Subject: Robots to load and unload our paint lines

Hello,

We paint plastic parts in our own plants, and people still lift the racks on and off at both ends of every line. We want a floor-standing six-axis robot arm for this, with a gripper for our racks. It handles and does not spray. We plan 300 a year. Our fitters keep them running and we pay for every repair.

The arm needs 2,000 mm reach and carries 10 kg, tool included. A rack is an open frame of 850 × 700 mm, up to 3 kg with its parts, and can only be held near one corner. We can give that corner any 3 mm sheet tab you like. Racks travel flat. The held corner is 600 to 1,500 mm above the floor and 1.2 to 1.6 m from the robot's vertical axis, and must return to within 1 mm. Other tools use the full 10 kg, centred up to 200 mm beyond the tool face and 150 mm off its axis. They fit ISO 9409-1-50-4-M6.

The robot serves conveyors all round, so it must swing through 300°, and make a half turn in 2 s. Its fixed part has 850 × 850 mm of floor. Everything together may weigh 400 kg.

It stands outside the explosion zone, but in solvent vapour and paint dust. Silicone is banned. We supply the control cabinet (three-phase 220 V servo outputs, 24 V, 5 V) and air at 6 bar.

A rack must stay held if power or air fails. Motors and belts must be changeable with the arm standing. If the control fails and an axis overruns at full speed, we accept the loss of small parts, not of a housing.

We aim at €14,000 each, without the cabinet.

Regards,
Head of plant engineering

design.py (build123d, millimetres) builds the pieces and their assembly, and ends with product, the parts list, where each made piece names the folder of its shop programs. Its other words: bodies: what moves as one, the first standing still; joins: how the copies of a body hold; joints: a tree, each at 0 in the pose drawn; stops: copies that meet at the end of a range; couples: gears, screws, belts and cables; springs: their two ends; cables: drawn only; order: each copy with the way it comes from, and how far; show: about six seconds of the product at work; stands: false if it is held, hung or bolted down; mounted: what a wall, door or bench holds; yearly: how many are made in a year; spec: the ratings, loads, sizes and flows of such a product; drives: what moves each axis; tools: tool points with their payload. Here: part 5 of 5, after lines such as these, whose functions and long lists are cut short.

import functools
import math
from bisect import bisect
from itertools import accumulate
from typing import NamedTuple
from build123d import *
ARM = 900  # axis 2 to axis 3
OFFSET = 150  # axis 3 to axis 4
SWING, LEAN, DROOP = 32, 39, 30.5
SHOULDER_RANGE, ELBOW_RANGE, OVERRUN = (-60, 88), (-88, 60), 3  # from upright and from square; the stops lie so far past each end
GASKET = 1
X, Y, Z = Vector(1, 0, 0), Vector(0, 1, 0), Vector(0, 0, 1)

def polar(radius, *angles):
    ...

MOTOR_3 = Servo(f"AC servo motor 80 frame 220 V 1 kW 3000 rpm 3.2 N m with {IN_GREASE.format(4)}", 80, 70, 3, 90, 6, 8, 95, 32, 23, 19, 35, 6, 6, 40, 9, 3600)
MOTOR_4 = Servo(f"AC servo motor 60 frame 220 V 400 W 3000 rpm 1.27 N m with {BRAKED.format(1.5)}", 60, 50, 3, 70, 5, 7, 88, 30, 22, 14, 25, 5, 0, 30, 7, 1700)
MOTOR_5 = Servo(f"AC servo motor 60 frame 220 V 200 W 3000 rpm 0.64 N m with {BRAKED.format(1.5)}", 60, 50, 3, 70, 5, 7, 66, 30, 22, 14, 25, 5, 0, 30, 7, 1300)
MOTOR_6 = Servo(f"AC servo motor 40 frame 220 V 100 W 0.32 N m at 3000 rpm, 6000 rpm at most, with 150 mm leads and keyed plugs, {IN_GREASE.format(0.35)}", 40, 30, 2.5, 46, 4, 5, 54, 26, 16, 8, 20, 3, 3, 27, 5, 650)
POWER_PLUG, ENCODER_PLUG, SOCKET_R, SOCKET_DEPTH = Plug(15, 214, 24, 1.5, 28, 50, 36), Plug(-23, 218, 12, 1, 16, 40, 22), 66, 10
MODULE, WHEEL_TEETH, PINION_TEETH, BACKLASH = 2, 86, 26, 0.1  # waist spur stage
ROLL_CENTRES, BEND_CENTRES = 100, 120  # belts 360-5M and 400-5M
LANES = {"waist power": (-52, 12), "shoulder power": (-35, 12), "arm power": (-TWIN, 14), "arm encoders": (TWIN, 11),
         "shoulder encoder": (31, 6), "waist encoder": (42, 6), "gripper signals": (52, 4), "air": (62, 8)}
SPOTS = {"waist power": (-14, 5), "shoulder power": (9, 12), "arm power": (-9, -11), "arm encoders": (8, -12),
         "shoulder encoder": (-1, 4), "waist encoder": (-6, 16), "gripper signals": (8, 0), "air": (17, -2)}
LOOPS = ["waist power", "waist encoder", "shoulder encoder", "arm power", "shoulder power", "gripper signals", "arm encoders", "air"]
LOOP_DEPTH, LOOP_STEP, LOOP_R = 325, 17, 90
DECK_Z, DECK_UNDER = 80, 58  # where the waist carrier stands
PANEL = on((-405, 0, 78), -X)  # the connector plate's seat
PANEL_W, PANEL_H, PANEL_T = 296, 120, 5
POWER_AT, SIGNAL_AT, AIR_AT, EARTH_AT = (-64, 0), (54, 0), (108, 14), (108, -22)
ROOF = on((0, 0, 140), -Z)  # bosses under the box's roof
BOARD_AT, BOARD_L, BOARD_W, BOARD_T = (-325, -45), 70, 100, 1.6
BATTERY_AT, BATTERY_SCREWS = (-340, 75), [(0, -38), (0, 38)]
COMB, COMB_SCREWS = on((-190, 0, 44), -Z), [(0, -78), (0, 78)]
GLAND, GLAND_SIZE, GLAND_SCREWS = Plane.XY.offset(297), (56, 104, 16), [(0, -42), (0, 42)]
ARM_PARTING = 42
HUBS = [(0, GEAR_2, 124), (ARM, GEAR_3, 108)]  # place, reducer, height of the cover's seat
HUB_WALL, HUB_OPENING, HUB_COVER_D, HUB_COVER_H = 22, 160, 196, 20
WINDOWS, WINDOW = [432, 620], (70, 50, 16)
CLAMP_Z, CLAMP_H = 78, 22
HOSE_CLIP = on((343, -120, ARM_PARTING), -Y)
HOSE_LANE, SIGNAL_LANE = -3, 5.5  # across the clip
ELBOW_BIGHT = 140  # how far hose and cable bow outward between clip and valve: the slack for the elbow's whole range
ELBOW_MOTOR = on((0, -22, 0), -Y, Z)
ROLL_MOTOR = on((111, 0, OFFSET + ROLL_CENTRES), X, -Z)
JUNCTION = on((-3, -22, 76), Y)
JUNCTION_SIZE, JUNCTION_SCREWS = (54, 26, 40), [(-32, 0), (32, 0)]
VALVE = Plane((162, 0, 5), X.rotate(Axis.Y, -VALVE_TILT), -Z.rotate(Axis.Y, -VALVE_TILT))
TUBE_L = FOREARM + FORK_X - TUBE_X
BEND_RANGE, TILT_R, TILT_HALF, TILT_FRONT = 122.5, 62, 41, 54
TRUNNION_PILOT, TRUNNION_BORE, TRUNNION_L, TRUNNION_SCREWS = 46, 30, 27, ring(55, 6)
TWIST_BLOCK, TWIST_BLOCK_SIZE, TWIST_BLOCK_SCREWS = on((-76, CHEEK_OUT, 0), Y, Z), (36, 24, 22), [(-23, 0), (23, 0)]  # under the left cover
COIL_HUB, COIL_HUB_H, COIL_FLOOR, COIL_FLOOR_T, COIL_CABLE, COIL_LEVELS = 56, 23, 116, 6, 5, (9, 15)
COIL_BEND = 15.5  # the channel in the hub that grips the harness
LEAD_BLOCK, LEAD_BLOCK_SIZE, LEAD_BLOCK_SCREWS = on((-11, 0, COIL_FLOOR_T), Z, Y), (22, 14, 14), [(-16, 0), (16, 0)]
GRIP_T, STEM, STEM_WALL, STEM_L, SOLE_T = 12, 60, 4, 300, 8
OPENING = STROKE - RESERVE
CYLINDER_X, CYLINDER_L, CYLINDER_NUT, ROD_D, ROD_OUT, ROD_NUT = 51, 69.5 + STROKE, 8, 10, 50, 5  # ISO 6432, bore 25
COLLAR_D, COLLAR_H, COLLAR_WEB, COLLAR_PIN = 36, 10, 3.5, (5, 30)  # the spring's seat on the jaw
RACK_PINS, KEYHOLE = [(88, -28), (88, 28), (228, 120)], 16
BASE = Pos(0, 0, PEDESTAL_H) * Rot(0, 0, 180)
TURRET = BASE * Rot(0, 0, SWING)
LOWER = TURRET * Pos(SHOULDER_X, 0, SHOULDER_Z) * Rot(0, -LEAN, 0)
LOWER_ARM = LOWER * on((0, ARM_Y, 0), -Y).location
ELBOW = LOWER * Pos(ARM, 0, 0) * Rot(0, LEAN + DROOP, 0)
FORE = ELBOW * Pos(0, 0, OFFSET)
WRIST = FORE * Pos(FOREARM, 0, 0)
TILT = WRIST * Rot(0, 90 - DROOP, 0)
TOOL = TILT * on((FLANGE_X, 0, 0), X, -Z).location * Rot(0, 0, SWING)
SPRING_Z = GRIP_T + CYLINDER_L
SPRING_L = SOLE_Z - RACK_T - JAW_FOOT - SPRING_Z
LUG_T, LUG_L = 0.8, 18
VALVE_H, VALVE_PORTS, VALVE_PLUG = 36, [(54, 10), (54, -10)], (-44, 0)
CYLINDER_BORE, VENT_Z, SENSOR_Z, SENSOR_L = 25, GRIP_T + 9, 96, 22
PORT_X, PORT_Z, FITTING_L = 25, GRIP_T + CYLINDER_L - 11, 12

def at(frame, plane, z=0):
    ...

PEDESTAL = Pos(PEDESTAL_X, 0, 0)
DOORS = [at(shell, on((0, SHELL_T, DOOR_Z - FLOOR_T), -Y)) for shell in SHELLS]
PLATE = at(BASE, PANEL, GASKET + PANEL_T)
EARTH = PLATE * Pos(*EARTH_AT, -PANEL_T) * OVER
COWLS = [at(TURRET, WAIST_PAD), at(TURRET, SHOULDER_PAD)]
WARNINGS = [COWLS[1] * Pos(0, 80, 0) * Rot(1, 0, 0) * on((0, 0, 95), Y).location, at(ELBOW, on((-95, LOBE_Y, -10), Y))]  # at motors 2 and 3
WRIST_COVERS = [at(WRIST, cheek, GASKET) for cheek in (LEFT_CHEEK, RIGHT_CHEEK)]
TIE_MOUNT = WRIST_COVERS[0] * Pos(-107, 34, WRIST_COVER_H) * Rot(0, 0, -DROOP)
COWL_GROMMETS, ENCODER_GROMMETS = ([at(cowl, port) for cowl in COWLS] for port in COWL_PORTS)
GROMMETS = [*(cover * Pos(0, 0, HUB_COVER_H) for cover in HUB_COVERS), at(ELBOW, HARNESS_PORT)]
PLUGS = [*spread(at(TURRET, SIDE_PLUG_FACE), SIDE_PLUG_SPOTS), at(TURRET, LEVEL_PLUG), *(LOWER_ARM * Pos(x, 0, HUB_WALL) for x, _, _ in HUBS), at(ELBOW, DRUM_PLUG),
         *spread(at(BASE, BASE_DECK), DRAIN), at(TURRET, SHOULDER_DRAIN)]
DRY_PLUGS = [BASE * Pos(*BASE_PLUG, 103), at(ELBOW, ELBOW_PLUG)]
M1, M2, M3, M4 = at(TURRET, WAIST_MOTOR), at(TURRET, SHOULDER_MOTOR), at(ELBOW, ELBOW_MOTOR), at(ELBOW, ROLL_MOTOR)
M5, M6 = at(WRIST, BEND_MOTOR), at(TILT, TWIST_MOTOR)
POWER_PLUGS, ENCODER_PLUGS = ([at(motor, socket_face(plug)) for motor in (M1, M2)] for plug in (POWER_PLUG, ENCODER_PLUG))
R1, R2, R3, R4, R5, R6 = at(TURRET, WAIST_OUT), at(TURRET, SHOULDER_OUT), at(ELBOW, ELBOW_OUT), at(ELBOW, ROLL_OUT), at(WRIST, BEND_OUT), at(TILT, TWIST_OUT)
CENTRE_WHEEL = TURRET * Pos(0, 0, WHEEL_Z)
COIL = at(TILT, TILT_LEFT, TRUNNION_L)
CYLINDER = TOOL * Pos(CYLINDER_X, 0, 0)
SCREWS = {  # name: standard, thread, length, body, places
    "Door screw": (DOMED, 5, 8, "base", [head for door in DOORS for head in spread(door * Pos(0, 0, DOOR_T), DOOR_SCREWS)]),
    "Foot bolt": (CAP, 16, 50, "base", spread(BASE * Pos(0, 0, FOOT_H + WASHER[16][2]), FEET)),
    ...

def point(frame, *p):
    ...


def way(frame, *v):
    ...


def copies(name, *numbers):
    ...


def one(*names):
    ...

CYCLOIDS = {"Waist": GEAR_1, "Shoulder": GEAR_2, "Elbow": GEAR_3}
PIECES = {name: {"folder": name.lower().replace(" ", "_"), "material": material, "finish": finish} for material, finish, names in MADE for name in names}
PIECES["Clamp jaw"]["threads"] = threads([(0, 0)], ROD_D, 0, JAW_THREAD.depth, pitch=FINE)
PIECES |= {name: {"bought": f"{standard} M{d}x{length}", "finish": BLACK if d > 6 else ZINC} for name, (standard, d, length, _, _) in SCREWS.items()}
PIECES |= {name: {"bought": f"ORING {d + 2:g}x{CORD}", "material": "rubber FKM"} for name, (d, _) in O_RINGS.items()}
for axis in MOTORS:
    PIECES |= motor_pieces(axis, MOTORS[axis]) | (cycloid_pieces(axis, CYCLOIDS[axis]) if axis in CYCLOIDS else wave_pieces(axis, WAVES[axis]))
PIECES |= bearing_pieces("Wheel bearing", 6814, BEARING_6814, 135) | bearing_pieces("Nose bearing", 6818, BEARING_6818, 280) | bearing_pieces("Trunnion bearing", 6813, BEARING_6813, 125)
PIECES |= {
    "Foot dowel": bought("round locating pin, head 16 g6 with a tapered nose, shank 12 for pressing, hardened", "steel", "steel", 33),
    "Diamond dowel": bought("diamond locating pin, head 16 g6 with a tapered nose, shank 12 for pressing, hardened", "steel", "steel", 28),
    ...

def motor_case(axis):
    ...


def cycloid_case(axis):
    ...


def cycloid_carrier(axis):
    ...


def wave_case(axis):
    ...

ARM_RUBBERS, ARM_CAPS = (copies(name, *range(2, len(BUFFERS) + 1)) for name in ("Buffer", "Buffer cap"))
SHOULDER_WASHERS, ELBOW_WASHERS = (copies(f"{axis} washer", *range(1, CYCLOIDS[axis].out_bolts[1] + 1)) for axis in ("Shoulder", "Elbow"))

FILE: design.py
BODIES = {
    "base": one("Floor frame", "Base"),
    "turret": one("Turret", "Warning plate", "Stop pin", "Cable gland", "Outlet plug", "Sleeve seal", "Wheel bearing outer ring") + cycloid_case("Waist") + cycloid_case("Shoulder") + motor_case("Waist") + motor_case("Shoulder")
    + [copy for name in ("Breather", "Motor cowl", "Rating plate", "Cowl grommet", "Encoder grommet", "Motor plug", "Encoder plug", "Large motor O-ring") for copy in copies(name, 1, 2)] + copies("Grease plug", 1, 2, 3, 8),
    "waist input": one("Waist input gear", "Centre wheel", "Wheel bearing inner ring"),
    "waist rotor": one("Waist rotor", "Waist pinion", "Pinion washer"),
    "shoulder rotor": one("Shoulder rotor", "Shoulder input gear"),
    "lower arm": one("Lower arm", "Hose clip", "Shoulder stop pin", "Stop sleeve", "Stop cover") + cycloid_carrier("Shoulder") + cycloid_carrier("Elbow") + copies("Carrier dowel", 2, 3) + copies("Hub cover", 1, 2) + copies("Grommet", 1, 2) + copies("Grease plug", 4, 5)
    + copies("Window plug", 1, 2) + ARM_RUBBERS + ARM_CAPS + copies("Harness clamp", 1, 2) + SHOULDER_WASHERS + ELBOW_WASHERS,
    "elbow": one("Elbow housing", "Elbow stop", "Elbow dome", "Dome gasket", "Drum seal", "Connector block", "Gripper valve", "Elbow motor O-ring", "Belt motor plate", "Roll belt", "Forearm cone", "Nose bearing outer ring", "Nose seal")
    + ["Grommet-3", "Grease plug-6", "Inspection plug-2", "Warning plate-2"] + cycloid_case("Elbow") + motor_case("Elbow") + motor_case("Roll") + wave_case("Roll"),
    "elbow rotor": one("Elbow rotor", "Elbow input gear"),
    "roll rotor": one("Roll rotor", "Pulley"),
    "roll input": one("Roll wave generator", "Hollow pulley"),
    "forearm": one("Forearm tube", "Roll flexspline", "Roll sleeve", "Roll spindle", "Nose bearing inner ring", "Fork dowel", "Wrist fork", "Bend belt", "Trunnion bearing outer ring", "Trunnion seal", "Twist connector", "Tie mount")
    + ["Belt motor plate-2"] + copies("Wrist gasket", 1, 2) + copies("Wrist cover", 1, 2) + motor_case("Bend") + wave_case("Bend")[:-1],
    "bend rotor": ["Bend rotor-1", "Pulley-2"],
    "bend input": ["Bend wave generator-1", "Pulley-3"],
    "tilt": one("Tilt body", "Bend flexspline", "Trunnion", "Trunnion bearing inner ring", "Coil hub", "Lead connector", "Twist motor plate") + ["Bend input bearing-2"] + motor_case("Twist") + wave_case("Twist"),
    "twist rotor": one("Twist rotor", "Twist wave generator"),
    "tool": one("Tool flange", "Twist flexspline", "Flange dowel", "Flange O-ring", "Flange plug", "Centring ring", "Tool dowel", "Gripper plate", "Gripper stem", "Gripper sole", "Clamp cylinder", "Cylinder nut", "Clamp spring", "Paint rack") + copies("Rack pin", 1, 2, 3),
    "jaw": one("Piston rod", "Rod nut", "Clamp jaw", "Spring collar", "Collar pin"),
}
for name, (_, _, _, body, _) in SCREWS.items():
    BODIES[body] += copies(name)


def hinge(name, carrier, moves, frame, axis=(0, 0, 1), limits=None, pose=0):
    """limits count from the axis's own zero; pose is where it stands as drawn."""
    return {"name": name, "type": "hinge", "on": carrier, "moves": moves, "at": point(frame, 0, 0, 0), "axis": way(frame, *axis), **({"range": [v - pose for v in limits]} if limits else {})}


# The controller sets the ranges, and keeps the tool off the floor. The stops end an overrun, or a run with the brakes let off: waist 167.5 each way, shoulder 91 and -63, elbow 63 and -91.
# The shoulder's stop is the pin inside the drum; the two buffers outside it are no part of that stop, and would meet the turret only far beyond it.
# A pin or buffer that has been struck at speed is changed, with the arm in place.
# The wrist's ranges are the bare flange's; with this gripper and its hose a program keeps the bend within 105 and the twist within 220 each way
JOINTS = [
    hinge("waist", "base", "turret", BASE * Pos(0, 0, DECK_Z), (0, 0, 1), (-165, 165), SWING),
    hinge("shoulder", "turret", "lower arm", LOWER, (0, 1, 0), SHOULDER_RANGE, 90 - LEAN),
    hinge("elbow", "lower arm", "elbow", ELBOW, (0, 1, 0), ELBOW_RANGE, LEAN + DROOP - 90),
    hinge("roll", "elbow", "forearm", R4, (0, 0, 1), (-175, 175)),
    hinge("bend", "forearm", "tilt", WRIST, (0, 1, 0), (-BEND_RANGE, BEND_RANGE), 90 - DROOP),
    hinge("twist", "tilt", "tool", TOOL, (0, 0, 1), (-360, 360), SWING),
    {"name": "clamp", "type": "slide", "on": "tool", "moves": "jaw", "at": point(CYLINDER, 0, 0, CYLINDER_L), "axis": way(TOOL, 0, 0, -1), "range": [0, OPENING]},
    hinge("waist input", "turret", "waist input", CENTRE_WHEEL), hinge("waist rotor", "turret", "waist rotor", M1, (0, 0, -1)),
    hinge("shoulder rotor", "turret", "shoulder rotor", M2, (0, 0, -1)), hinge("elbow rotor", "elbow", "elbow rotor", M3, (0, 0, -1)),
    hinge("roll input", "elbow", "roll input", R4), hinge("roll rotor", "elbow", "roll rotor", M4),
    hinge("bend input", "forearm", "bend input", R5), hinge("bend rotor", "forearm", "bend rotor", M5, (0, 0, -1)),
    hinge("twist rotor", "tilt", "twist rotor", M6),
]
COUPLES = [
    {"follows": "waist input", "drive": "waist", "ratio": -36.75, "between": one("Waist input gear", "Waist carrier"), "unit": True},
    {"follows": "waist rotor", "drive": "waist input", "ratio": -WHEEL_TEETH / PINION_TEETH, "between": one("Waist pinion", "Centre wheel")},
    {"follows": "shoulder rotor", "drive": "shoulder", "ratio": 161, "between": one("Shoulder input gear", "Shoulder carrier"), "unit": True},
    {"follows": "elbow rotor", "drive": "elbow", "ratio": -121, "between": one("Elbow input gear", "Elbow carrier"), "unit": True},
    {"follows": "roll input", "drive": "roll", "ratio": -80, "between": one("Roll wave generator", "Roll flexspline"), "unit": True},
    {"follows": "roll rotor", "drive": "roll input", "between": one("Pulley", "Hollow pulley"), "belt": "Roll belt-1"},
    {"follows": "bend input", "drive": "bend", "ratio": -100, "between": one("Bend wave generator", "Bend flexspline"), "unit": True},
    {"follows": "bend rotor", "drive": "bend input", "between": copies("Pulley", 2, 3), "belt": "Bend belt-1"},
    {"follows": "twist rotor", "drive": "twist", "ratio": -100, "between": one("Twist wave generator", "Twist flexspline"), "unit": True},
]
# Motor torque x ratio x 0.8 (cycloidal) or 0.7 (strain wave), and no more than the reducer bears; speeds at 3000 rpm, the twist's at 6000.
# The 10 kg may lie 200 beyond the flange and 150 off its axis; a rack held by its corner, 520 off the axis, weighs 3 kg at most.
DRIVES = [{"joint": axis.lower(), "by": one(f"{axis} stator", f"{axis} rotor"), "rated": rated, "peak": peak, "speed": speed, "brake": True} for axis, rated, peak, speed in
          [("Waist", 900, 2400, 148), ("Shoulder", 1078, 2600, 111), ("Elbow", 310, 920, 148), ("Roll", 63, 137, 222), ("Bend", 40, 82, 178), ("Twist", 22, 54, 360)]]
DRIVES.append({"joint": "clamp", "by": one("Clamp cylinder", "Piston rod"), "rated": 240, "peak": 247, "speed": 200})  # 6 bar on the rod's side of the piston

JOINS = [
    *([f"Pedestal shell-{k}", other, "weld"] for k in (1, 2) for other in ("Floor frame-1", "Pedestal top-1", f"Door frame-{k}")),  # MAG
    [*copies("Pedestal shell", 1, 2), "weld"],
    [*one("Gripper stem", "Gripper plate"), "weld"], [*one("Gripper stem", "Gripper sole"), "weld"],  # TIG
    *([dowel, "Pedestal top-1", "press"] for dowel in one("Foot dowel", "Diamond dowel")),
    # Carrier, fork, flange and tool dowels are m6 in H7, tapped in, shut in by blind holes and drawn at their nominal size
    *([f"Carrier dowel-{k}", f"{axis} carrier-1", "press"] for k, axis in enumerate(CYCLOIDS, 1)),
    [*one("Stop sleeve", "Shoulder stop pin"), "press"],
    *([f"Window plug-{k}", "Lower arm-1", "press"] for k in (1, 2)),
    *([f"Grommet-{k}", host, "snap"] for k, host in enumerate([*copies("Hub cover", 1, 2), "Elbow housing-1"], 1)),
    *([f"{name} grommet-{k}", f"Motor cowl-{k}", "snap"] for name in ("Cowl", "Encoder") for k in (1, 2)),
    *([f"Rating plate-{k}", f"Motor cowl-{k}", "glue"] for k in (1, 2)), [*one("Tie mount", "Wrist cover"), "glue"], [*one("Drum seal", "Elbow dome"), "glue"],
    ["Warning plate-1", "Motor cowl-2", "glue"], ["Warning plate-2", "Elbow dome-1", "glue"],
    *([*one(a, b), "press"] for a, b in [("Fork dowel", "Forearm tube"), ("Flange dowel", "Tool flange"), ("Tool dowel", "Tool flange"), ("Sleeve seal", "Turret"), ("Nose seal", "Forearm cone"), ("Trunnion seal", "Wrist fork"),
                                         ("Wheel bearing inner ring", "Centre wheel"), ("Nose bearing outer ring", "Forearm cone"), ("Trunnion bearing outer ring", "Wrist fork")]),
]


def run(body, frame, *stations):
    """Stations (x, y, z, heading) along a cable, in a link's own frame."""
    return [[body, point(frame, *s[:3]), way(frame, *s[3])] for s in stations]


def cable(d, finish, *runs):
    return {"d": d, "finish": finish, "through": [station for part in runs for station in part]}


def up_the_waist(start, name):
    """From a socket or the board through the comb, round its loop in the pedestal, and up through the liner and the gland.
    The 1.1 m and more between comb and gland take the waist's 165 degrees, at under 150 degrees a metre of the 180 that robot cable is rated for."""
    spot, lane, height = SPOTS[name], LANES[name][0], COMB.origin.Z - CLAMP_H / 2
    x, y, _ = (Rot(0, 0, SWING) * Pos(*spot)).position
    comb, low = Vector(COMB.origin.X + 20, lane, height), -LOOP_DEPTH - LOOP_STEP * LOOPS.index(name)
    down, up = Vector(-150, lane, low + LOOP_R), Vector(2 * LOOP_R - 140 + 2 * x, 2 * y, LOOP_R - LOOP_DEPTH)
    bottom = (*tuple((down + up) / 2)[:2], low, (up.X - down.X, up.Y - down.Y, 0))
    return (run("base", BASE, start, (*comb - X * 40, X), (*comb, X), (comb.X + 50, lane, height - 50, -Z), (*down, -Z), bottom, (up.X, up.Y, down.Z, Z), (x, y, 20, Z), (x, y, 150, Z))
            + run("turret", TURRET, (*spot, 230, Z), (*spot, GLAND.origin.Z + GLAND_SIZE[2], Z)))


def into_plug(place, plug):
    return run("turret", place, (0, 0, plug.length, -Z))

def arm_harness(name, start, end):
    """Behind the shoulder, through the lower arm and into the elbow, as far as the connector block."""
    x, y, lane = SPOTS[name][0], LANES[name][0], CLAMP_Z - CLAMP_H / 2
    outlets = [top + HUB_COVER_H for _, _, top in HUBS]
    return [up_the_waist(start, name),
            run("turret", TURRET, (x, -62, 361, -Y), (x, -250, 356, -Y), (x + 62, -318, 385 + y, (1, 0, 0.4))),
            run("lower arm", LOWER_ARM, (0, y, outlets[0] + 8, -Z), (0, y, lane + 48, -Z), (48, y, lane, X), *((w + side * 14, y, lane, X) for w in WINDOWS for side in (-1, 1)), (ARM - 48, y, lane, X), (ARM, y, lane + 48, Z), (ARM, y, outlets[1] + 8, Z)),
            run("elbow", ELBOW, (46 - y, -305, 95, (0.44, 0, 0.9)), (92 - y, -225, 190, Y), (92 - y, -68, 190, Y), (52 - y, -14, 166, (-0.75, 0.05, -0.65)), (end, -12, BLOCK_TOP, -Z))]


def to_the_wrist(start_x, y, z):
    """From the connector block through the roll sleeve and along the tube."""
    return [run("elbow", ELBOW, (start_x, 10, BLOCK_TOP, Z), (start_x + 58, y + 3, OFFSET + z, X), (110, y, OFFSET + z, X)), run("forearm", FORE, (235, y, z, X), (520, y + 10, 2 * z, X))]


def to_bend_motor(z):
    return run("forearm", WRIST, (-190, 37, z, X), (-BEND_CENTRES - MOTOR_5.socket, 37, z, X))


def to_twist_motor(z):
    """As far as the connector under the left cover."""
    return run("forearm", WRIST, (-200, 24, 20 + z / 2, X), (-166, 27, 22 + z / 2, (1, 0.3, 0)), (-141, 52, 24 + z / 2, (0.5, 1, 0)), (-112, 76, 17 + z, (1, 0.2, -0.4)), (TWIST_BLOCK.origin.X - TWIST_BLOCK_SIZE[1] / 2, 78, 10 + z, X))


def twist_coil(z):
    """Axis 6's flex harness, a spare part with a plug at each end. Its 650 mm lie like a clock spring, which the bend winds from 1.9 to 2.6 turns; it bends, at 6 diameters or more, and is not twisted."""
    radii = [36, *(43 + 1.5 * k for k in range(9)), 58]
    turns = [(*polar(r, 150 + 60 * k)[0], z, polar(1, 238 + 60 * k)[0] + (0,)) for k, r in enumerate(radii)]
    return [run("tilt", COIL, (LEAD_BLOCK.origin.X + LEAD_BLOCK_SIZE[1] / 2, 0, z, X), (0, 0, z, X), (COIL_BEND, COIL_BEND, z, Y), (0, 2 * COIL_BEND, z, -X), *turns[:5]),
            run("forearm", COIL, *turns[5:]), run("forearm", WRIST, (TWIST_BLOCK.origin.X, TILT_HALF + TRUNNION_L + z, -TWIST_BLOCK_SIZE[0] / 2, Z))]


def twist_lead(z):
    """The motor's own lead, which is fed out through the trunnion as the drive goes in. Both its ends turn with the tilt body, so it never flexes."""
    x = LEAD_BLOCK.origin.X + 3
    return run("tilt", TILT, (x, TILT_HALF + TRUNNION_L + COIL_FLOOR_T, z, -Y), (x, 43, z, -Y), (-29, 23.5, z, -X))


def to_the_valve(start, name, across_clip, port):
    """In a free loop outside the shoulder, along the lower arm's underside, and in a bight outside the elbow to the valve."""
    x, z = SPOTS[name][0], ARM_PARTING + across_clip
    return [up_the_waist(start, name),
            run("turret", TURRET, (x + 4 + across_clip, -34, 342, -Y), (x + 10, -230, 330, -Y), (100, -330 - across_clip, 334, (1, -0.3, 0))),
            run("lower arm", LOWER_ARM, (0, -125, z + 165, (0.85, -0.4, -0.3)), (130, -152, z + 76, (0.7, 0, -0.7)), (250, -133, z + 5, (1, 0.1, -0.2)), (HOSE_CLIP.origin.X - 20, -129, z, X), (HOSE_CLIP.origin.X + 20, -129, z, X), (560, -115, z + 15, (1, 0, 0.25)), (760, -116, z + ELBOW_BIGHT, (1, -0.1, 0))),
            run("elbow", ELBOW, *port[:1]), run("elbow", at(ELBOW, VALVE), *port[1:])]


def to_the_gripper(start, shift, end_z):
    """In a long loop to the wrist's side, and in a short one to the cylinder."""
    return [run("elbow", at(ELBOW, VALVE), start), run("elbow", FORE, (365, 45 + shift, -236, (1, 0.15, -0.38)), (495, 65 + shift, -254, (1, 0.12, 0))),
            run("forearm", FORE, (636, 90 + shift, -212, (0.85, 0.1, 0.55)), (722, 105 + shift, -120, (0.55, 0, 0.85))), run("forearm", TIE_MOUNT, (0, shift - 3, 8, X)),
            run("forearm", WRIST, (-22, 108 + shift, -66, (0.75, -0.05, -0.65))),
            run("tool", TOOL, (32, 66 + shift, 60, Z), (62, 42 + shift, 146 + shift, (0.7, -0.7, 0)), (130 + shift, 4, 92, -Z), (104, 0, 36 - shift, -X), *((CYLINDER_X + PORT_X - shift, 0, z, Z) for z in (66, end_z)))]


BLOCK_TOP = JUNCTION.origin.Z + JUNCTION_SIZE[1] / 2
BLOCK_FACE = JUNCTION.origin.Y + JUNCTION_SIZE[2]
INSERT_X, BOARD_Z = PANEL.origin.X - GASKET - PANEL_T + 16, ROOF.origin.Z - BOARD_T
BOARD_PLUGS = {"in": (-24, 0), "waist": (24, -26), "shoulder": (24, 26), "arm": (4, 0), "battery": (-8, 41)}  # on the board
from_power = lambda y: (INSERT_X, POWER_AT[0] + y, PANEL.origin.Z, X)
from_board = lambda plug: (BOARD_AT[0] + BOARD_PLUGS[plug][0], -BOARD_AT[1] - BOARD_PLUGS[plug][1], BOARD_Z, -Z)
GREY, ORANGE, GREEN, HOSE = "#dcdcd8 rubber", "#d96a1c rubber", "#2e7d44 rubber", "black rubber"
PORT_H = VALVE_H + 10

# The cabinet stands apart; its two-channel stop buttons open the contactors of all six drives and drop the brakes. It feeds, through the two sockets:
#   drive outputs 3 x 220 V: axis 1 11 A (33 peak) and axis 2 14 A (42, held to 29 by its torque limit of 20 N m), on 70 A contacts, each by its own cable 4 x 2.5 + 2 x 0.75 mm2 and a 50 A plug;
#     axis 3 6 A (18) on 40 A contacts; axis 4 2.8 A (8), axis 5 1.6 A (5) and axis 6 1 A (3) on 10 A contacts; these four by the arm's power harness and the 25 A connector block, then a cable each
#   24 V, 4 A: six brakes, each on its own relay output, on two cores of its motor's cable; the valve's output and the clamp sensor's input by the I/O cable
#   5 V, 1 A and six RS-485 pairs: the encoders, through the encoder board and its fuse; 3.6 V from the battery, behind a diode and a resistor, keeps their turn counts when the cabinet is off
#   earth: the power socket's earth pin, the earth screw's lug, and a core in every motor cable; the mains fuses are the cabinet's.  Air: 6 bar, inlet to valve to the cylinder's rod end
# Every cable that crosses a joint is shielded robot cable, rated for a twist of 180 degrees a metre or more.
CABLES = [
    cable(12, GREY, up_the_waist(from_power(-40), "waist power"), run("turret", TURRET, (-14, 52, 390, (0, 0.7, 0.7)), (-48, 168, 470, (-0.7, 0.3, 0.6))), into_plug(POWER_PLUGS[0], POWER_PLUG)),
    cable(6, GREY, up_the_waist(from_board("waist"), "waist encoder"), run("turret", TURRET, (-5, 64, 382, (0, 0.7, 0.7)), (-62, 188, 464, (-0.8, 0.2, 0.55))), into_plug(ENCODER_PLUGS[0], ENCODER_PLUG)),
    cable(12, GREY, up_the_waist(from_power(-16), "shoulder power"), run("turret", TURRET, (12, 70, 366, (0, 1, 0.4)), (10, 180, 405, (0, 1, 0.3))), into_plug(POWER_PLUGS[1], POWER_PLUG)),
    cable(6, GREY, up_the_waist(from_board("shoulder"), "shoulder encoder"), run("turret", TURRET, (4, 56, 380, (0, 1, 0.6)), (2, 180, 432, (0, 1, 0.4))), into_plug(ENCODER_PLUGS[1], ENCODER_PLUG)),
    cable(14, GREY, *arm_harness("arm power", from_power(22), 14)),
    cable(11, GREY, *arm_harness("arm encoders", from_board("arm"), -3)),
    cable(8, GREEN, run("base", BASE, (INSERT_X, SIGNAL_AT[0] - 5, PANEL.origin.Z, X), (*from_board("in")[:3], Z))),
    *(cable(1.6, finish, run("base", BASE, (BATTERY_AT[0] + x, 31 - BATTERY_AT[1], ROOF.origin.Z - 12, Y), (BATTERY_AT[0] + x + 4, -14, ROOF.origin.Z - 20, Y), (*Vector(from_board("battery")[:3]) + X * x, Z)))
      for finish, x in (("#c0281e rubber", -1.25), ("black rubber", 1.25))),
    cable(4, "#b8c22a rubber", run("base", BASE, from_power(46), (-366, 10, 104, Y)), run("base", EARTH, (-LUG_L - 20, 0, 4, X), (-LUG_L, 0, 2.8, X))),
    *(cable(d, finish, run("elbow", ELBOW, (x, BLOCK_FACE, JUNCTION.origin.Z, Y), (x, 84, JUNCTION.origin.Z - 2, Y), (x, ELBOW_MOTOR.origin.Y - MOTOR_3.socket_z, MOTOR_3.socket, -Z)))
      for d, finish, x in ((9, ORANGE, -MOTOR_3.socket_y), (5, GREEN, MOTOR_3.socket_y))),
    *(cable(d, finish, run("elbow", ELBOW, (-24, y, BLOCK_TOP, Z), (ROLL_MOTOR.origin.X + MOTOR_4.socket_z, y, ROLL_MOTOR.origin.Z - MOTOR_4.socket, Z)))
      for d, finish, y in ((7, ORANGE, MOTOR_4.socket_y), (5, GREEN, -MOTOR_4.socket_y))),
    cable(6, ORANGE, *to_the_wrist(17, 4, -4), to_bend_motor(-MOTOR_5.socket_y)),
    cable(5, GREEN, *to_the_wrist(9, 4, 4), to_bend_motor(MOTOR_5.socket_y)),
    cable(5, ORANGE, *to_the_wrist(-7, -4, 4), to_twist_motor(MOTOR_6.socket_y)), cable(COIL_CABLE, ORANGE, *twist_coil(COIL_LEVELS[0])), cable(5, ORANGE, twist_lead(MOTOR_6.socket_y)),
    cable(4, GREEN, *to_the_wrist(1, -4, -4), to_twist_motor(-MOTOR_6.socket_y)), cable(COIL_CABLE, GREEN, *twist_coil(COIL_LEVELS[1])), cable(4, GREEN, twist_lead(-MOTOR_6.socket_y)),
    cable(8, HOSE, *to_the_valve((INSERT_X - 2, AIR_AT[0], PANEL.origin.Z - AIR_AT[1], X), "air", HOSE_LANE,
                                 [(122, -150, -120, (0.35, 1, 0.1)), (22, 28, 92, (0.75, -0.35, -0.55)), (*VALVE_PORTS[0], PORT_H, -Z)])),
    cable(4, HOSE, *to_the_valve((INSERT_X, SIGNAL_AT[0] + 12, PANEL.origin.Z, X), "gripper signals", SIGNAL_LANE,
                                 [(110, -170, -110, (0.2, 1, 0)), (-56, 40, 84, (0.3, -0.9, -0.3)), (*VALVE_PLUG, PORT_H, -Z)])),
    cable(8, HOSE, *to_the_gripper((*VALVE_PORTS[1], PORT_H, Z), 0, PORT_Z - FITTING_L)),
    cable(3, HOSE, *to_the_gripper((VALVE_PORTS[1][0] + 11, VALVE_PORTS[1][1], VALVE_H, Z), 8, SENSOR_Z - SENSOR_L / 2)),
]


# ---------------------------------------------------------------- order of assembly
def put(names, frame=None, side=(0, 0, 1), travel=60):
    names = one(names) if isinstance(names, str) and names[0] != "@" else [names] if isinstance(names, str) else names
    return {"put": names} | ({"from": way(frame, *side), "travel": travel} if frame else {})


def screw_in(name, depth=0, *numbers):
    """depth: how far below the outside their heads sit."""
    length, places = SCREWS[name][2], SCREWS[name][4]
    return put(copies(name, *numbers), places[numbers[0] - 1 if numbers else 0], travel=length + depth + 5)


def move(frame, *v):
    return [round(c, 4) for c in (frame * Pos(*v)).position - frame.position]


def bring(names, frame, *moves):
    return {"put": names, "path": [move(frame, *v) for v in moves]}


def group(name, *steps):
    return {"group": name, "steps": list(steps)}


def wound(belt):
    """An endless belt, slipped over its pulleys before the motor's plate is drawn tight"""
    return {"put": one(belt), "in_place": "wound"}


BACK = (0, 0, -1)
JAW_OPEN = {"aside": {copy: move(TOOL, 0, 0, -OPENING) for copy in BODIES["jaw"]}}  # with air on the cylinder
whole_motor = lambda axis: motor_case(axis) + one(f"{axis} rotor")
whole_wave = lambda axis: wave_case(axis) + one(f"{axis} flexspline", f"{axis} wave generator")
both_rings = lambda name: one(f"{name} inner ring", f"{name} outer ring")


def cycloid_steps(axis, place, dowel):
    unit = one(f"{axis} reducer case", f"{axis} carrier", f"{axis} input gear") + copies(f"{axis} main bearing", 1, 2) + copies(f"{axis} cycloid disc", 1, 2)
    return [put(unit), put(f"{axis} case O-ring", place, BACK, 120), put(f"{axis} carrier O-ring", place), put([f"Carrier dowel-{dowel}"], place)]


def belt_motor(axis, place, k, set_screw_name):
    return group(f"{axis.lower()} motor", put(whole_motor(axis)), put([f"Belt motor plate-{k}"], place), screw_in(f"{axis} motor screw", 110), put([f"Pulley-{k}"], place), screw_in(set_screw_name, 5))


def cowl_group(k):
    return group(f"cowl {k}", put([f"Motor cowl-{k}"]), put([f"Cowl grommet-{k}", f"Encoder grommet-{k}"], COWL_GROMMETS[k - 1], travel=20), put([f"Rating plate-{k}"], COWLS[k - 1], (-1, 0, 0), 20))


def plug_in(k):
    """From outside, once the cowl is on."""
    return put([f"Motor plug-{k}", f"Encoder plug-{k}"], POWER_PLUGS[k - 1], travel=30)


# A reducer goes in with its input gear; in service that gear comes out with the motor. The harness is pulled in before the comb, the gland, the covers and the split grommets close
# The cases of the strain-wave units are bedded in silicone-free flange sealant. At the end each axis is set to its zero notches, and its encoder is stored.
ORDER = [
    put("Floor frame"),
    *(step for k in (1, 2) for step in (group(f"wall {k}", put([f"Pedestal shell-{k}"]), put([f"Door frame-{k}"], DOORS[k - 1], BACK, 400)), put(f"@wall {k}", PEDESTAL, travel=460))),
    put("Pedestal top", PEDESTAL), put(one("Foot dowel", "Diamond dowel"), BASE),

    group("waist reducer", *cycloid_steps("Waist", R1, 1), put("Drain O-ring", R1), put("Centre wheel", TURRET), screw_in("Wheel screw", 25), put(both_rings("Wheel bearing"), TURRET)),
    group("turret", put("Turret"), put("Sleeve seal", TURRET, BACK, 160), put("@waist reducer", TURRET, BACK, 160), screw_in("Waist case bolt", 50), put("Stop pin", TURRET, BACK, 80), screw_in("Stop pin screw", 20),
          put([*copies("Grease plug", 1, 2, 8), "Outlet plug-1"], PLUGS[0], travel=40), put(["Grease plug-3"], PLUGS[2], travel=25), put(copies("Breather", 1, 2), TURRET, travel=25)),
    group("connectors", put("Connector plate"), put(one("Power socket", "Signal socket", "Air inlet"), PLATE), put("Air inlet nut", PLATE, BACK), screw_in("Socket screw", 30), screw_in("Earth screw", 30),
          put("Earth lug", EARTH, travel=25), put("Earth nut", EARTH, travel=25)),
    group("foot", put("Base"), put("Guard ring", BASE, travel=80), screw_in("Guard screw", 50), put("Buffer", BASE, travel=80), put("Buffer cap", BASE),
          screw_in("Base buffer screw", 40), put("Inspection plug", BASE, travel=80),
          put("@turret", BASE, travel=120), screw_in("Waist carrier bolt", 60), put(["Grease plug-7"], BASE, BACK, 80),
          put("Waist sleeve", BASE, BACK, 320), put("Waist liner", BASE, BACK, 320), put("Sleeve gasket", BASE, BACK, 80), put("Sleeve flange", BASE, BACK, 80), screw_in("Sleeve screw", 60),
          put("Connector gasket", PLATE), put("@connectors", PLATE), screw_in("Panel screw", 30)),
    put("@foot", BASE), put(copies("Foot washer", 1, 2, 3), BASE, travel=150), screw_in("Foot bolt", 130),
    put(one("Encoder board", "Encoder battery"), BASE, BACK, 160), screw_in("Board screw", 140), screw_in("Battery screw", 140), put("Box cover", BASE, BACK), screw_in("Box cover screw", 5),

    group("waist motor", put(whole_motor("Waist")), put(["Large motor O-ring-1"], M1, travel=70), put("Waist pinion", M1), put("Pinion washer", M1), screw_in("Pinion screw")),
    put("@waist motor", TURRET, travel=360), screw_in("Waist motor screw", 330), cowl_group(1), put("@cowl 1", TURRET, travel=360), screw_in("Waist cowl screw", 340), plug_in(1),
    group("shoulder reducer", *cycloid_steps("Shoulder", R2, 2)), put("@shoulder reducer", R2, travel=200), screw_in("Shoulder case bolt", 50),
    group("shoulder motor", put(whole_motor("Shoulder")), put(["Large motor O-ring-2"], M2, travel=70)), put("@shoulder motor", M2, BACK, 200), screw_in("Shoulder motor screw", 230),
    screw_in("Shoulder input screw", 30), cowl_group(2), put("@cowl 2", COWLS[1], travel=260), screw_in("Shoulder cowl screw", 250), plug_in(2), put(["Warning plate-1"], WARNINGS[0], travel=20),
    group("lower arm", put("Lower arm"), put(copies("Harness clamp", 1, 2), LOWER_ARM, BACK, 100), screw_in("Arm clamp screw", 65), put(copies("Window plug", 1, 2), LOWER_ARM, BACK, 25),
          put(ARM_RUBBERS, LOWER_ARM, BACK, 30), put(ARM_CAPS, LOWER_ARM, BACK, 30), screw_in("Arm buffer screw", 10), put("Hose clip", at(LOWER_ARM, HOSE_CLIP)), screw_in("Clip screw", 35)),
    put("@lower arm", LOWER_ARM, travel=100), put(SHOULDER_WASHERS, LOWER_ARM, travel=110), screw_in("Shoulder carrier bolt", 105),
    group("shoulder stop", put("Shoulder stop pin"), put("Stop sleeve", LOWER_ARM, BACK, 30), put("Stop cover", LOWER_ARM), screw_in("Shoulder pin screw")),
    put("@shoulder stop", LOWER_ARM, travel=180), screw_in("Stop cover screw", 5),

    group("elbow reducer", *cycloid_steps("Elbow", R3, 3)), group("elbow motor", put(whole_motor("Elbow")), put("Elbow motor O-ring", M3)), belt_motor("Roll", M4, 1, "Roll set screw"),
    group("elbow", put("Elbow housing"), put("@elbow reducer", R3, travel=100), put("Elbow stop", R3), screw_in("Elbow case bolt", 40), put("@elbow motor", M3, BACK, 220), screw_in("Elbow motor screw", 170), screw_in("Elbow input screw", 30),
          put("Connector block", M3, BACK, 180), screw_in("Junction screw", 175), put(whole_wave("Roll"), R4, travel=100), screw_in("Roll case screw", 25),
          put("Hollow pulley", R4, BACK, 260), screw_in("Hollow pulley screw", 230), put("@roll motor", R4, BACK, 260), wound("Roll belt"), screw_in("Roll plate screw", 220),
          put("Roll sleeve", R4, travel=125), put("Roll spindle", R4), screw_in("Spindle screw", 100), put("Forearm cone", R4, travel=150), screw_in("Cone screw", 130),
          put(both_rings("Nose bearing"), R4), put("Nose seal", R4), put(["Grommet-3"], GROMMETS[2], travel=25), put(["Inspection plug-2"], DRY_PLUGS[1]), put(["Grease plug-6"], PLUGS[5], travel=180),
          put("Gripper valve", at(ELBOW, VALVE), travel=120), screw_in("Valve screw", 60)),
    put("@elbow", LOWER_ARM, BACK, 100), put(ELBOW_WASHERS, LOWER_ARM, travel=110), screw_in("Elbow carrier bolt", 105), put(copies("Grease plug", 4, 5), LOWER_ARM, travel=120),
    put("Forearm tube", R4), screw_in("Tube screw", TUBE_L), put("Fork dowel", R4, travel=20),

    belt_motor("Bend", M5, 2, "Bend motor set screw"),
    group("twist drive", put(whole_motor("Twist")), put("Twist motor plate", M6), screw_in("Twist motor screw", 95), put(whole_wave("Twist"), M6), screw_in("Twist input screw", 25)),
    group("flange", put("Tool flange"), put("Flange dowel", M6, BACK, 20), put("Tool dowel", M6, travel=25)),  # pressed on the bench, so no force goes through the reducer
    group("wrist", put("Wrist fork"), put("Trunnion seal", R5), put("Tilt body", WRIST, (1, 0, 0), 180), put(whole_wave("Bend"), R5, BACK), screw_in("Bend case screw", 20), screw_in("Bend output screw", 100),
          put(both_rings("Trunnion bearing"), R5), put("Trunnion", R5), screw_in("Trunnion screw", 5), put("@twist drive", M6, travel=150), screw_in("Twist case screw", 30),
          put("Flange O-ring", M6, travel=20), put("@flange", M6), screw_in("Flange screw", 15), put("Flange plug", M6, travel=25),
          put("Coil hub", R5, travel=30), put("Lead connector", R5, travel=30), screw_in("Lead connector screw", 20), put("Twist connector", R5, travel=30), screw_in("Twist connector screw", 20),
          put(["Pulley-3"], M5), screw_in("Bend input set screw", 10), put("@bend motor", M5, travel=150), wound("Bend belt"), screw_in("Bend plate screw", 20)),
    put("@wrist", R4), *(bring(copies("Fork screw", *numbers), FORE, (-85, 0, 0), (0, 0, side)) for numbers, side in (((1, 2, 3, 4), -200), ((5, 6, 7, 8), 200))),

    *(step for k, side in ((1, "Left"), (2, "Right")) for step in (put([f"Wrist gasket-{k}"], WRIST_COVERS[k - 1]), put([f"Wrist cover-{k}"], WRIST_COVERS[k - 1]), screw_in(f"{side} cover screw", 30))),
    put("Tie mount", WRIST_COVERS[0]), put("Dome gasket", R4, BACK, 170), group("dome", put("Elbow dome"), put("Drum seal", M3, travel=30)), bring(["@dome"], ELBOW, (-130, 0, 0), (0, 300, 0)), screw_in("Dome screw", 150), put(["Warning plate-2"], WARNINGS[1], travel=20),
    put(copies("Hub cover", 1, 2), LOWER_ARM), screw_in("Hub cover screw", 35), put(copies("Grommet", 1, 2), LOWER_ARM),
    bring(one("Cable gland"), TURRET, (0, 0, 10), (0, 230, 0)), screw_in("Gland screw", 20),
    *(bring(names, BASE, (0, 0, -200), (190, 0, 0), (0, 480, 0)) for names in (one("Cable comb"), copies("Comb screw", 1, 2))),  # through a door of the pedestal
    *(step for k in (1, 2) for step in (put([f"Door-{k}"], DOORS[k - 1], travel=20), screw_in("Door screw", 5, *range(4 * k - 3, 4 * k + 1)))),

    group("bracket", put("Gripper plate"), put("Gripper stem", TOOL), put("Gripper sole", TOOL), put("Centring ring", TOOL, BACK), put(copies("Rack pin", 1, 2, 3), TOOL, BACK, 20), screw_in("Rack pin screw")),
    group("gripper", put(one("Clamp cylinder", "Piston rod")), put("Rod nut", TOOL), put("Clamp jaw", TOOL, travel=30), put("Clamp spring", TOOL, travel=200), put("Spring collar", TOOL, travel=30),
          put("Collar pin", TOOL, (1, 0, 0), 40) | {"aside": {"Spring collar-1": move(TOOL, 0, 0, -COLLAR_H)}},
          put("@bracket", TOOL, (-1, 0, 0), 260) | JAW_OPEN, put("Cylinder nut", TOOL, BACK)),
    put("@gripper", TOOL), screw_in("Gripper screw", STEM_L + 15),
    bring(one("Paint rack"), TOOL, (KEYHOLE, 0, 0), (0, 0, -9), (120, 0, 0)) | JAW_OPEN,
]

product = {
    "name": "Six-axis handling robot for a paint line, 2000 mm, 10 kg",
    "yearly": 300,
    "pieces": PIECES,
    "bodies": BODIES,
    "joins": JOINS,
    "joints": JOINTS,
    "stops": [{"joint": "clamp", "at": 0, "between": one("Clamp jaw", "Paint rack")}, {"joint": "clamp", "at": OPENING, "between": one("Piston rod", "Clamp cylinder")}],
    "springs": [{"copy": "Clamp spring-1", "from": ["tool", point(CYLINDER, 0, 0, SPRING_Z)], "to": ["jaw", point(CYLINDER, 0, 0, SPRING_Z + SPRING_L)]}],
    "couples": COUPLES,
    "drives": DRIVES,
    "tools": [{"on": "Tool flange-1", "at": point(TOOL, 0, 0, 0), "payload_kg": 10}],
    "cables": CABLES,
    "order": ORDER,
    "show": [
        {"move": {"clamp": OPENING}, "seconds": 0.4}, {"move": {"clamp": 0}, "seconds": 0.4},
        {"move": {"shoulder": -12, "elbow": 2, "bend": 10}, "seconds": 0.7},
        {"move": {"waist": -170, "twist": 180}, "seconds": 1.6},
        {"move": {"shoulder": -45, "elbow": 22, "bend": 23}, "seconds": 0.8},
        {"move": {"roll": 30, "bend": -10}, "seconds": 0.6}, {"move": {"roll": 0, "bend": 23}, "seconds": 0.6},
        {"move": {"shoulder": 4, "elbow": -14, "bend": 10}, "seconds": 0.9},
        {"move": {"waist": 0, "shoulder": 0, "elbow": 0, "bend": 0, "twist": 0}, "seconds": 1.8},
    ],
    "stands": False,
    "mounted": ["Floor frame-1"],
    "spec": {"grams": 319000, "mates": [["Tool flange-1", "PCD 50"]], "volts": 220, "watts": 3400,
             "flows": [{"of": "air", "bar": 6, "in": point(PLATE, *AIR_AT, 18), "out": point(CYLINDER, PORT_X, 0, PORT_Z - 2), "bore": 4}]},
}
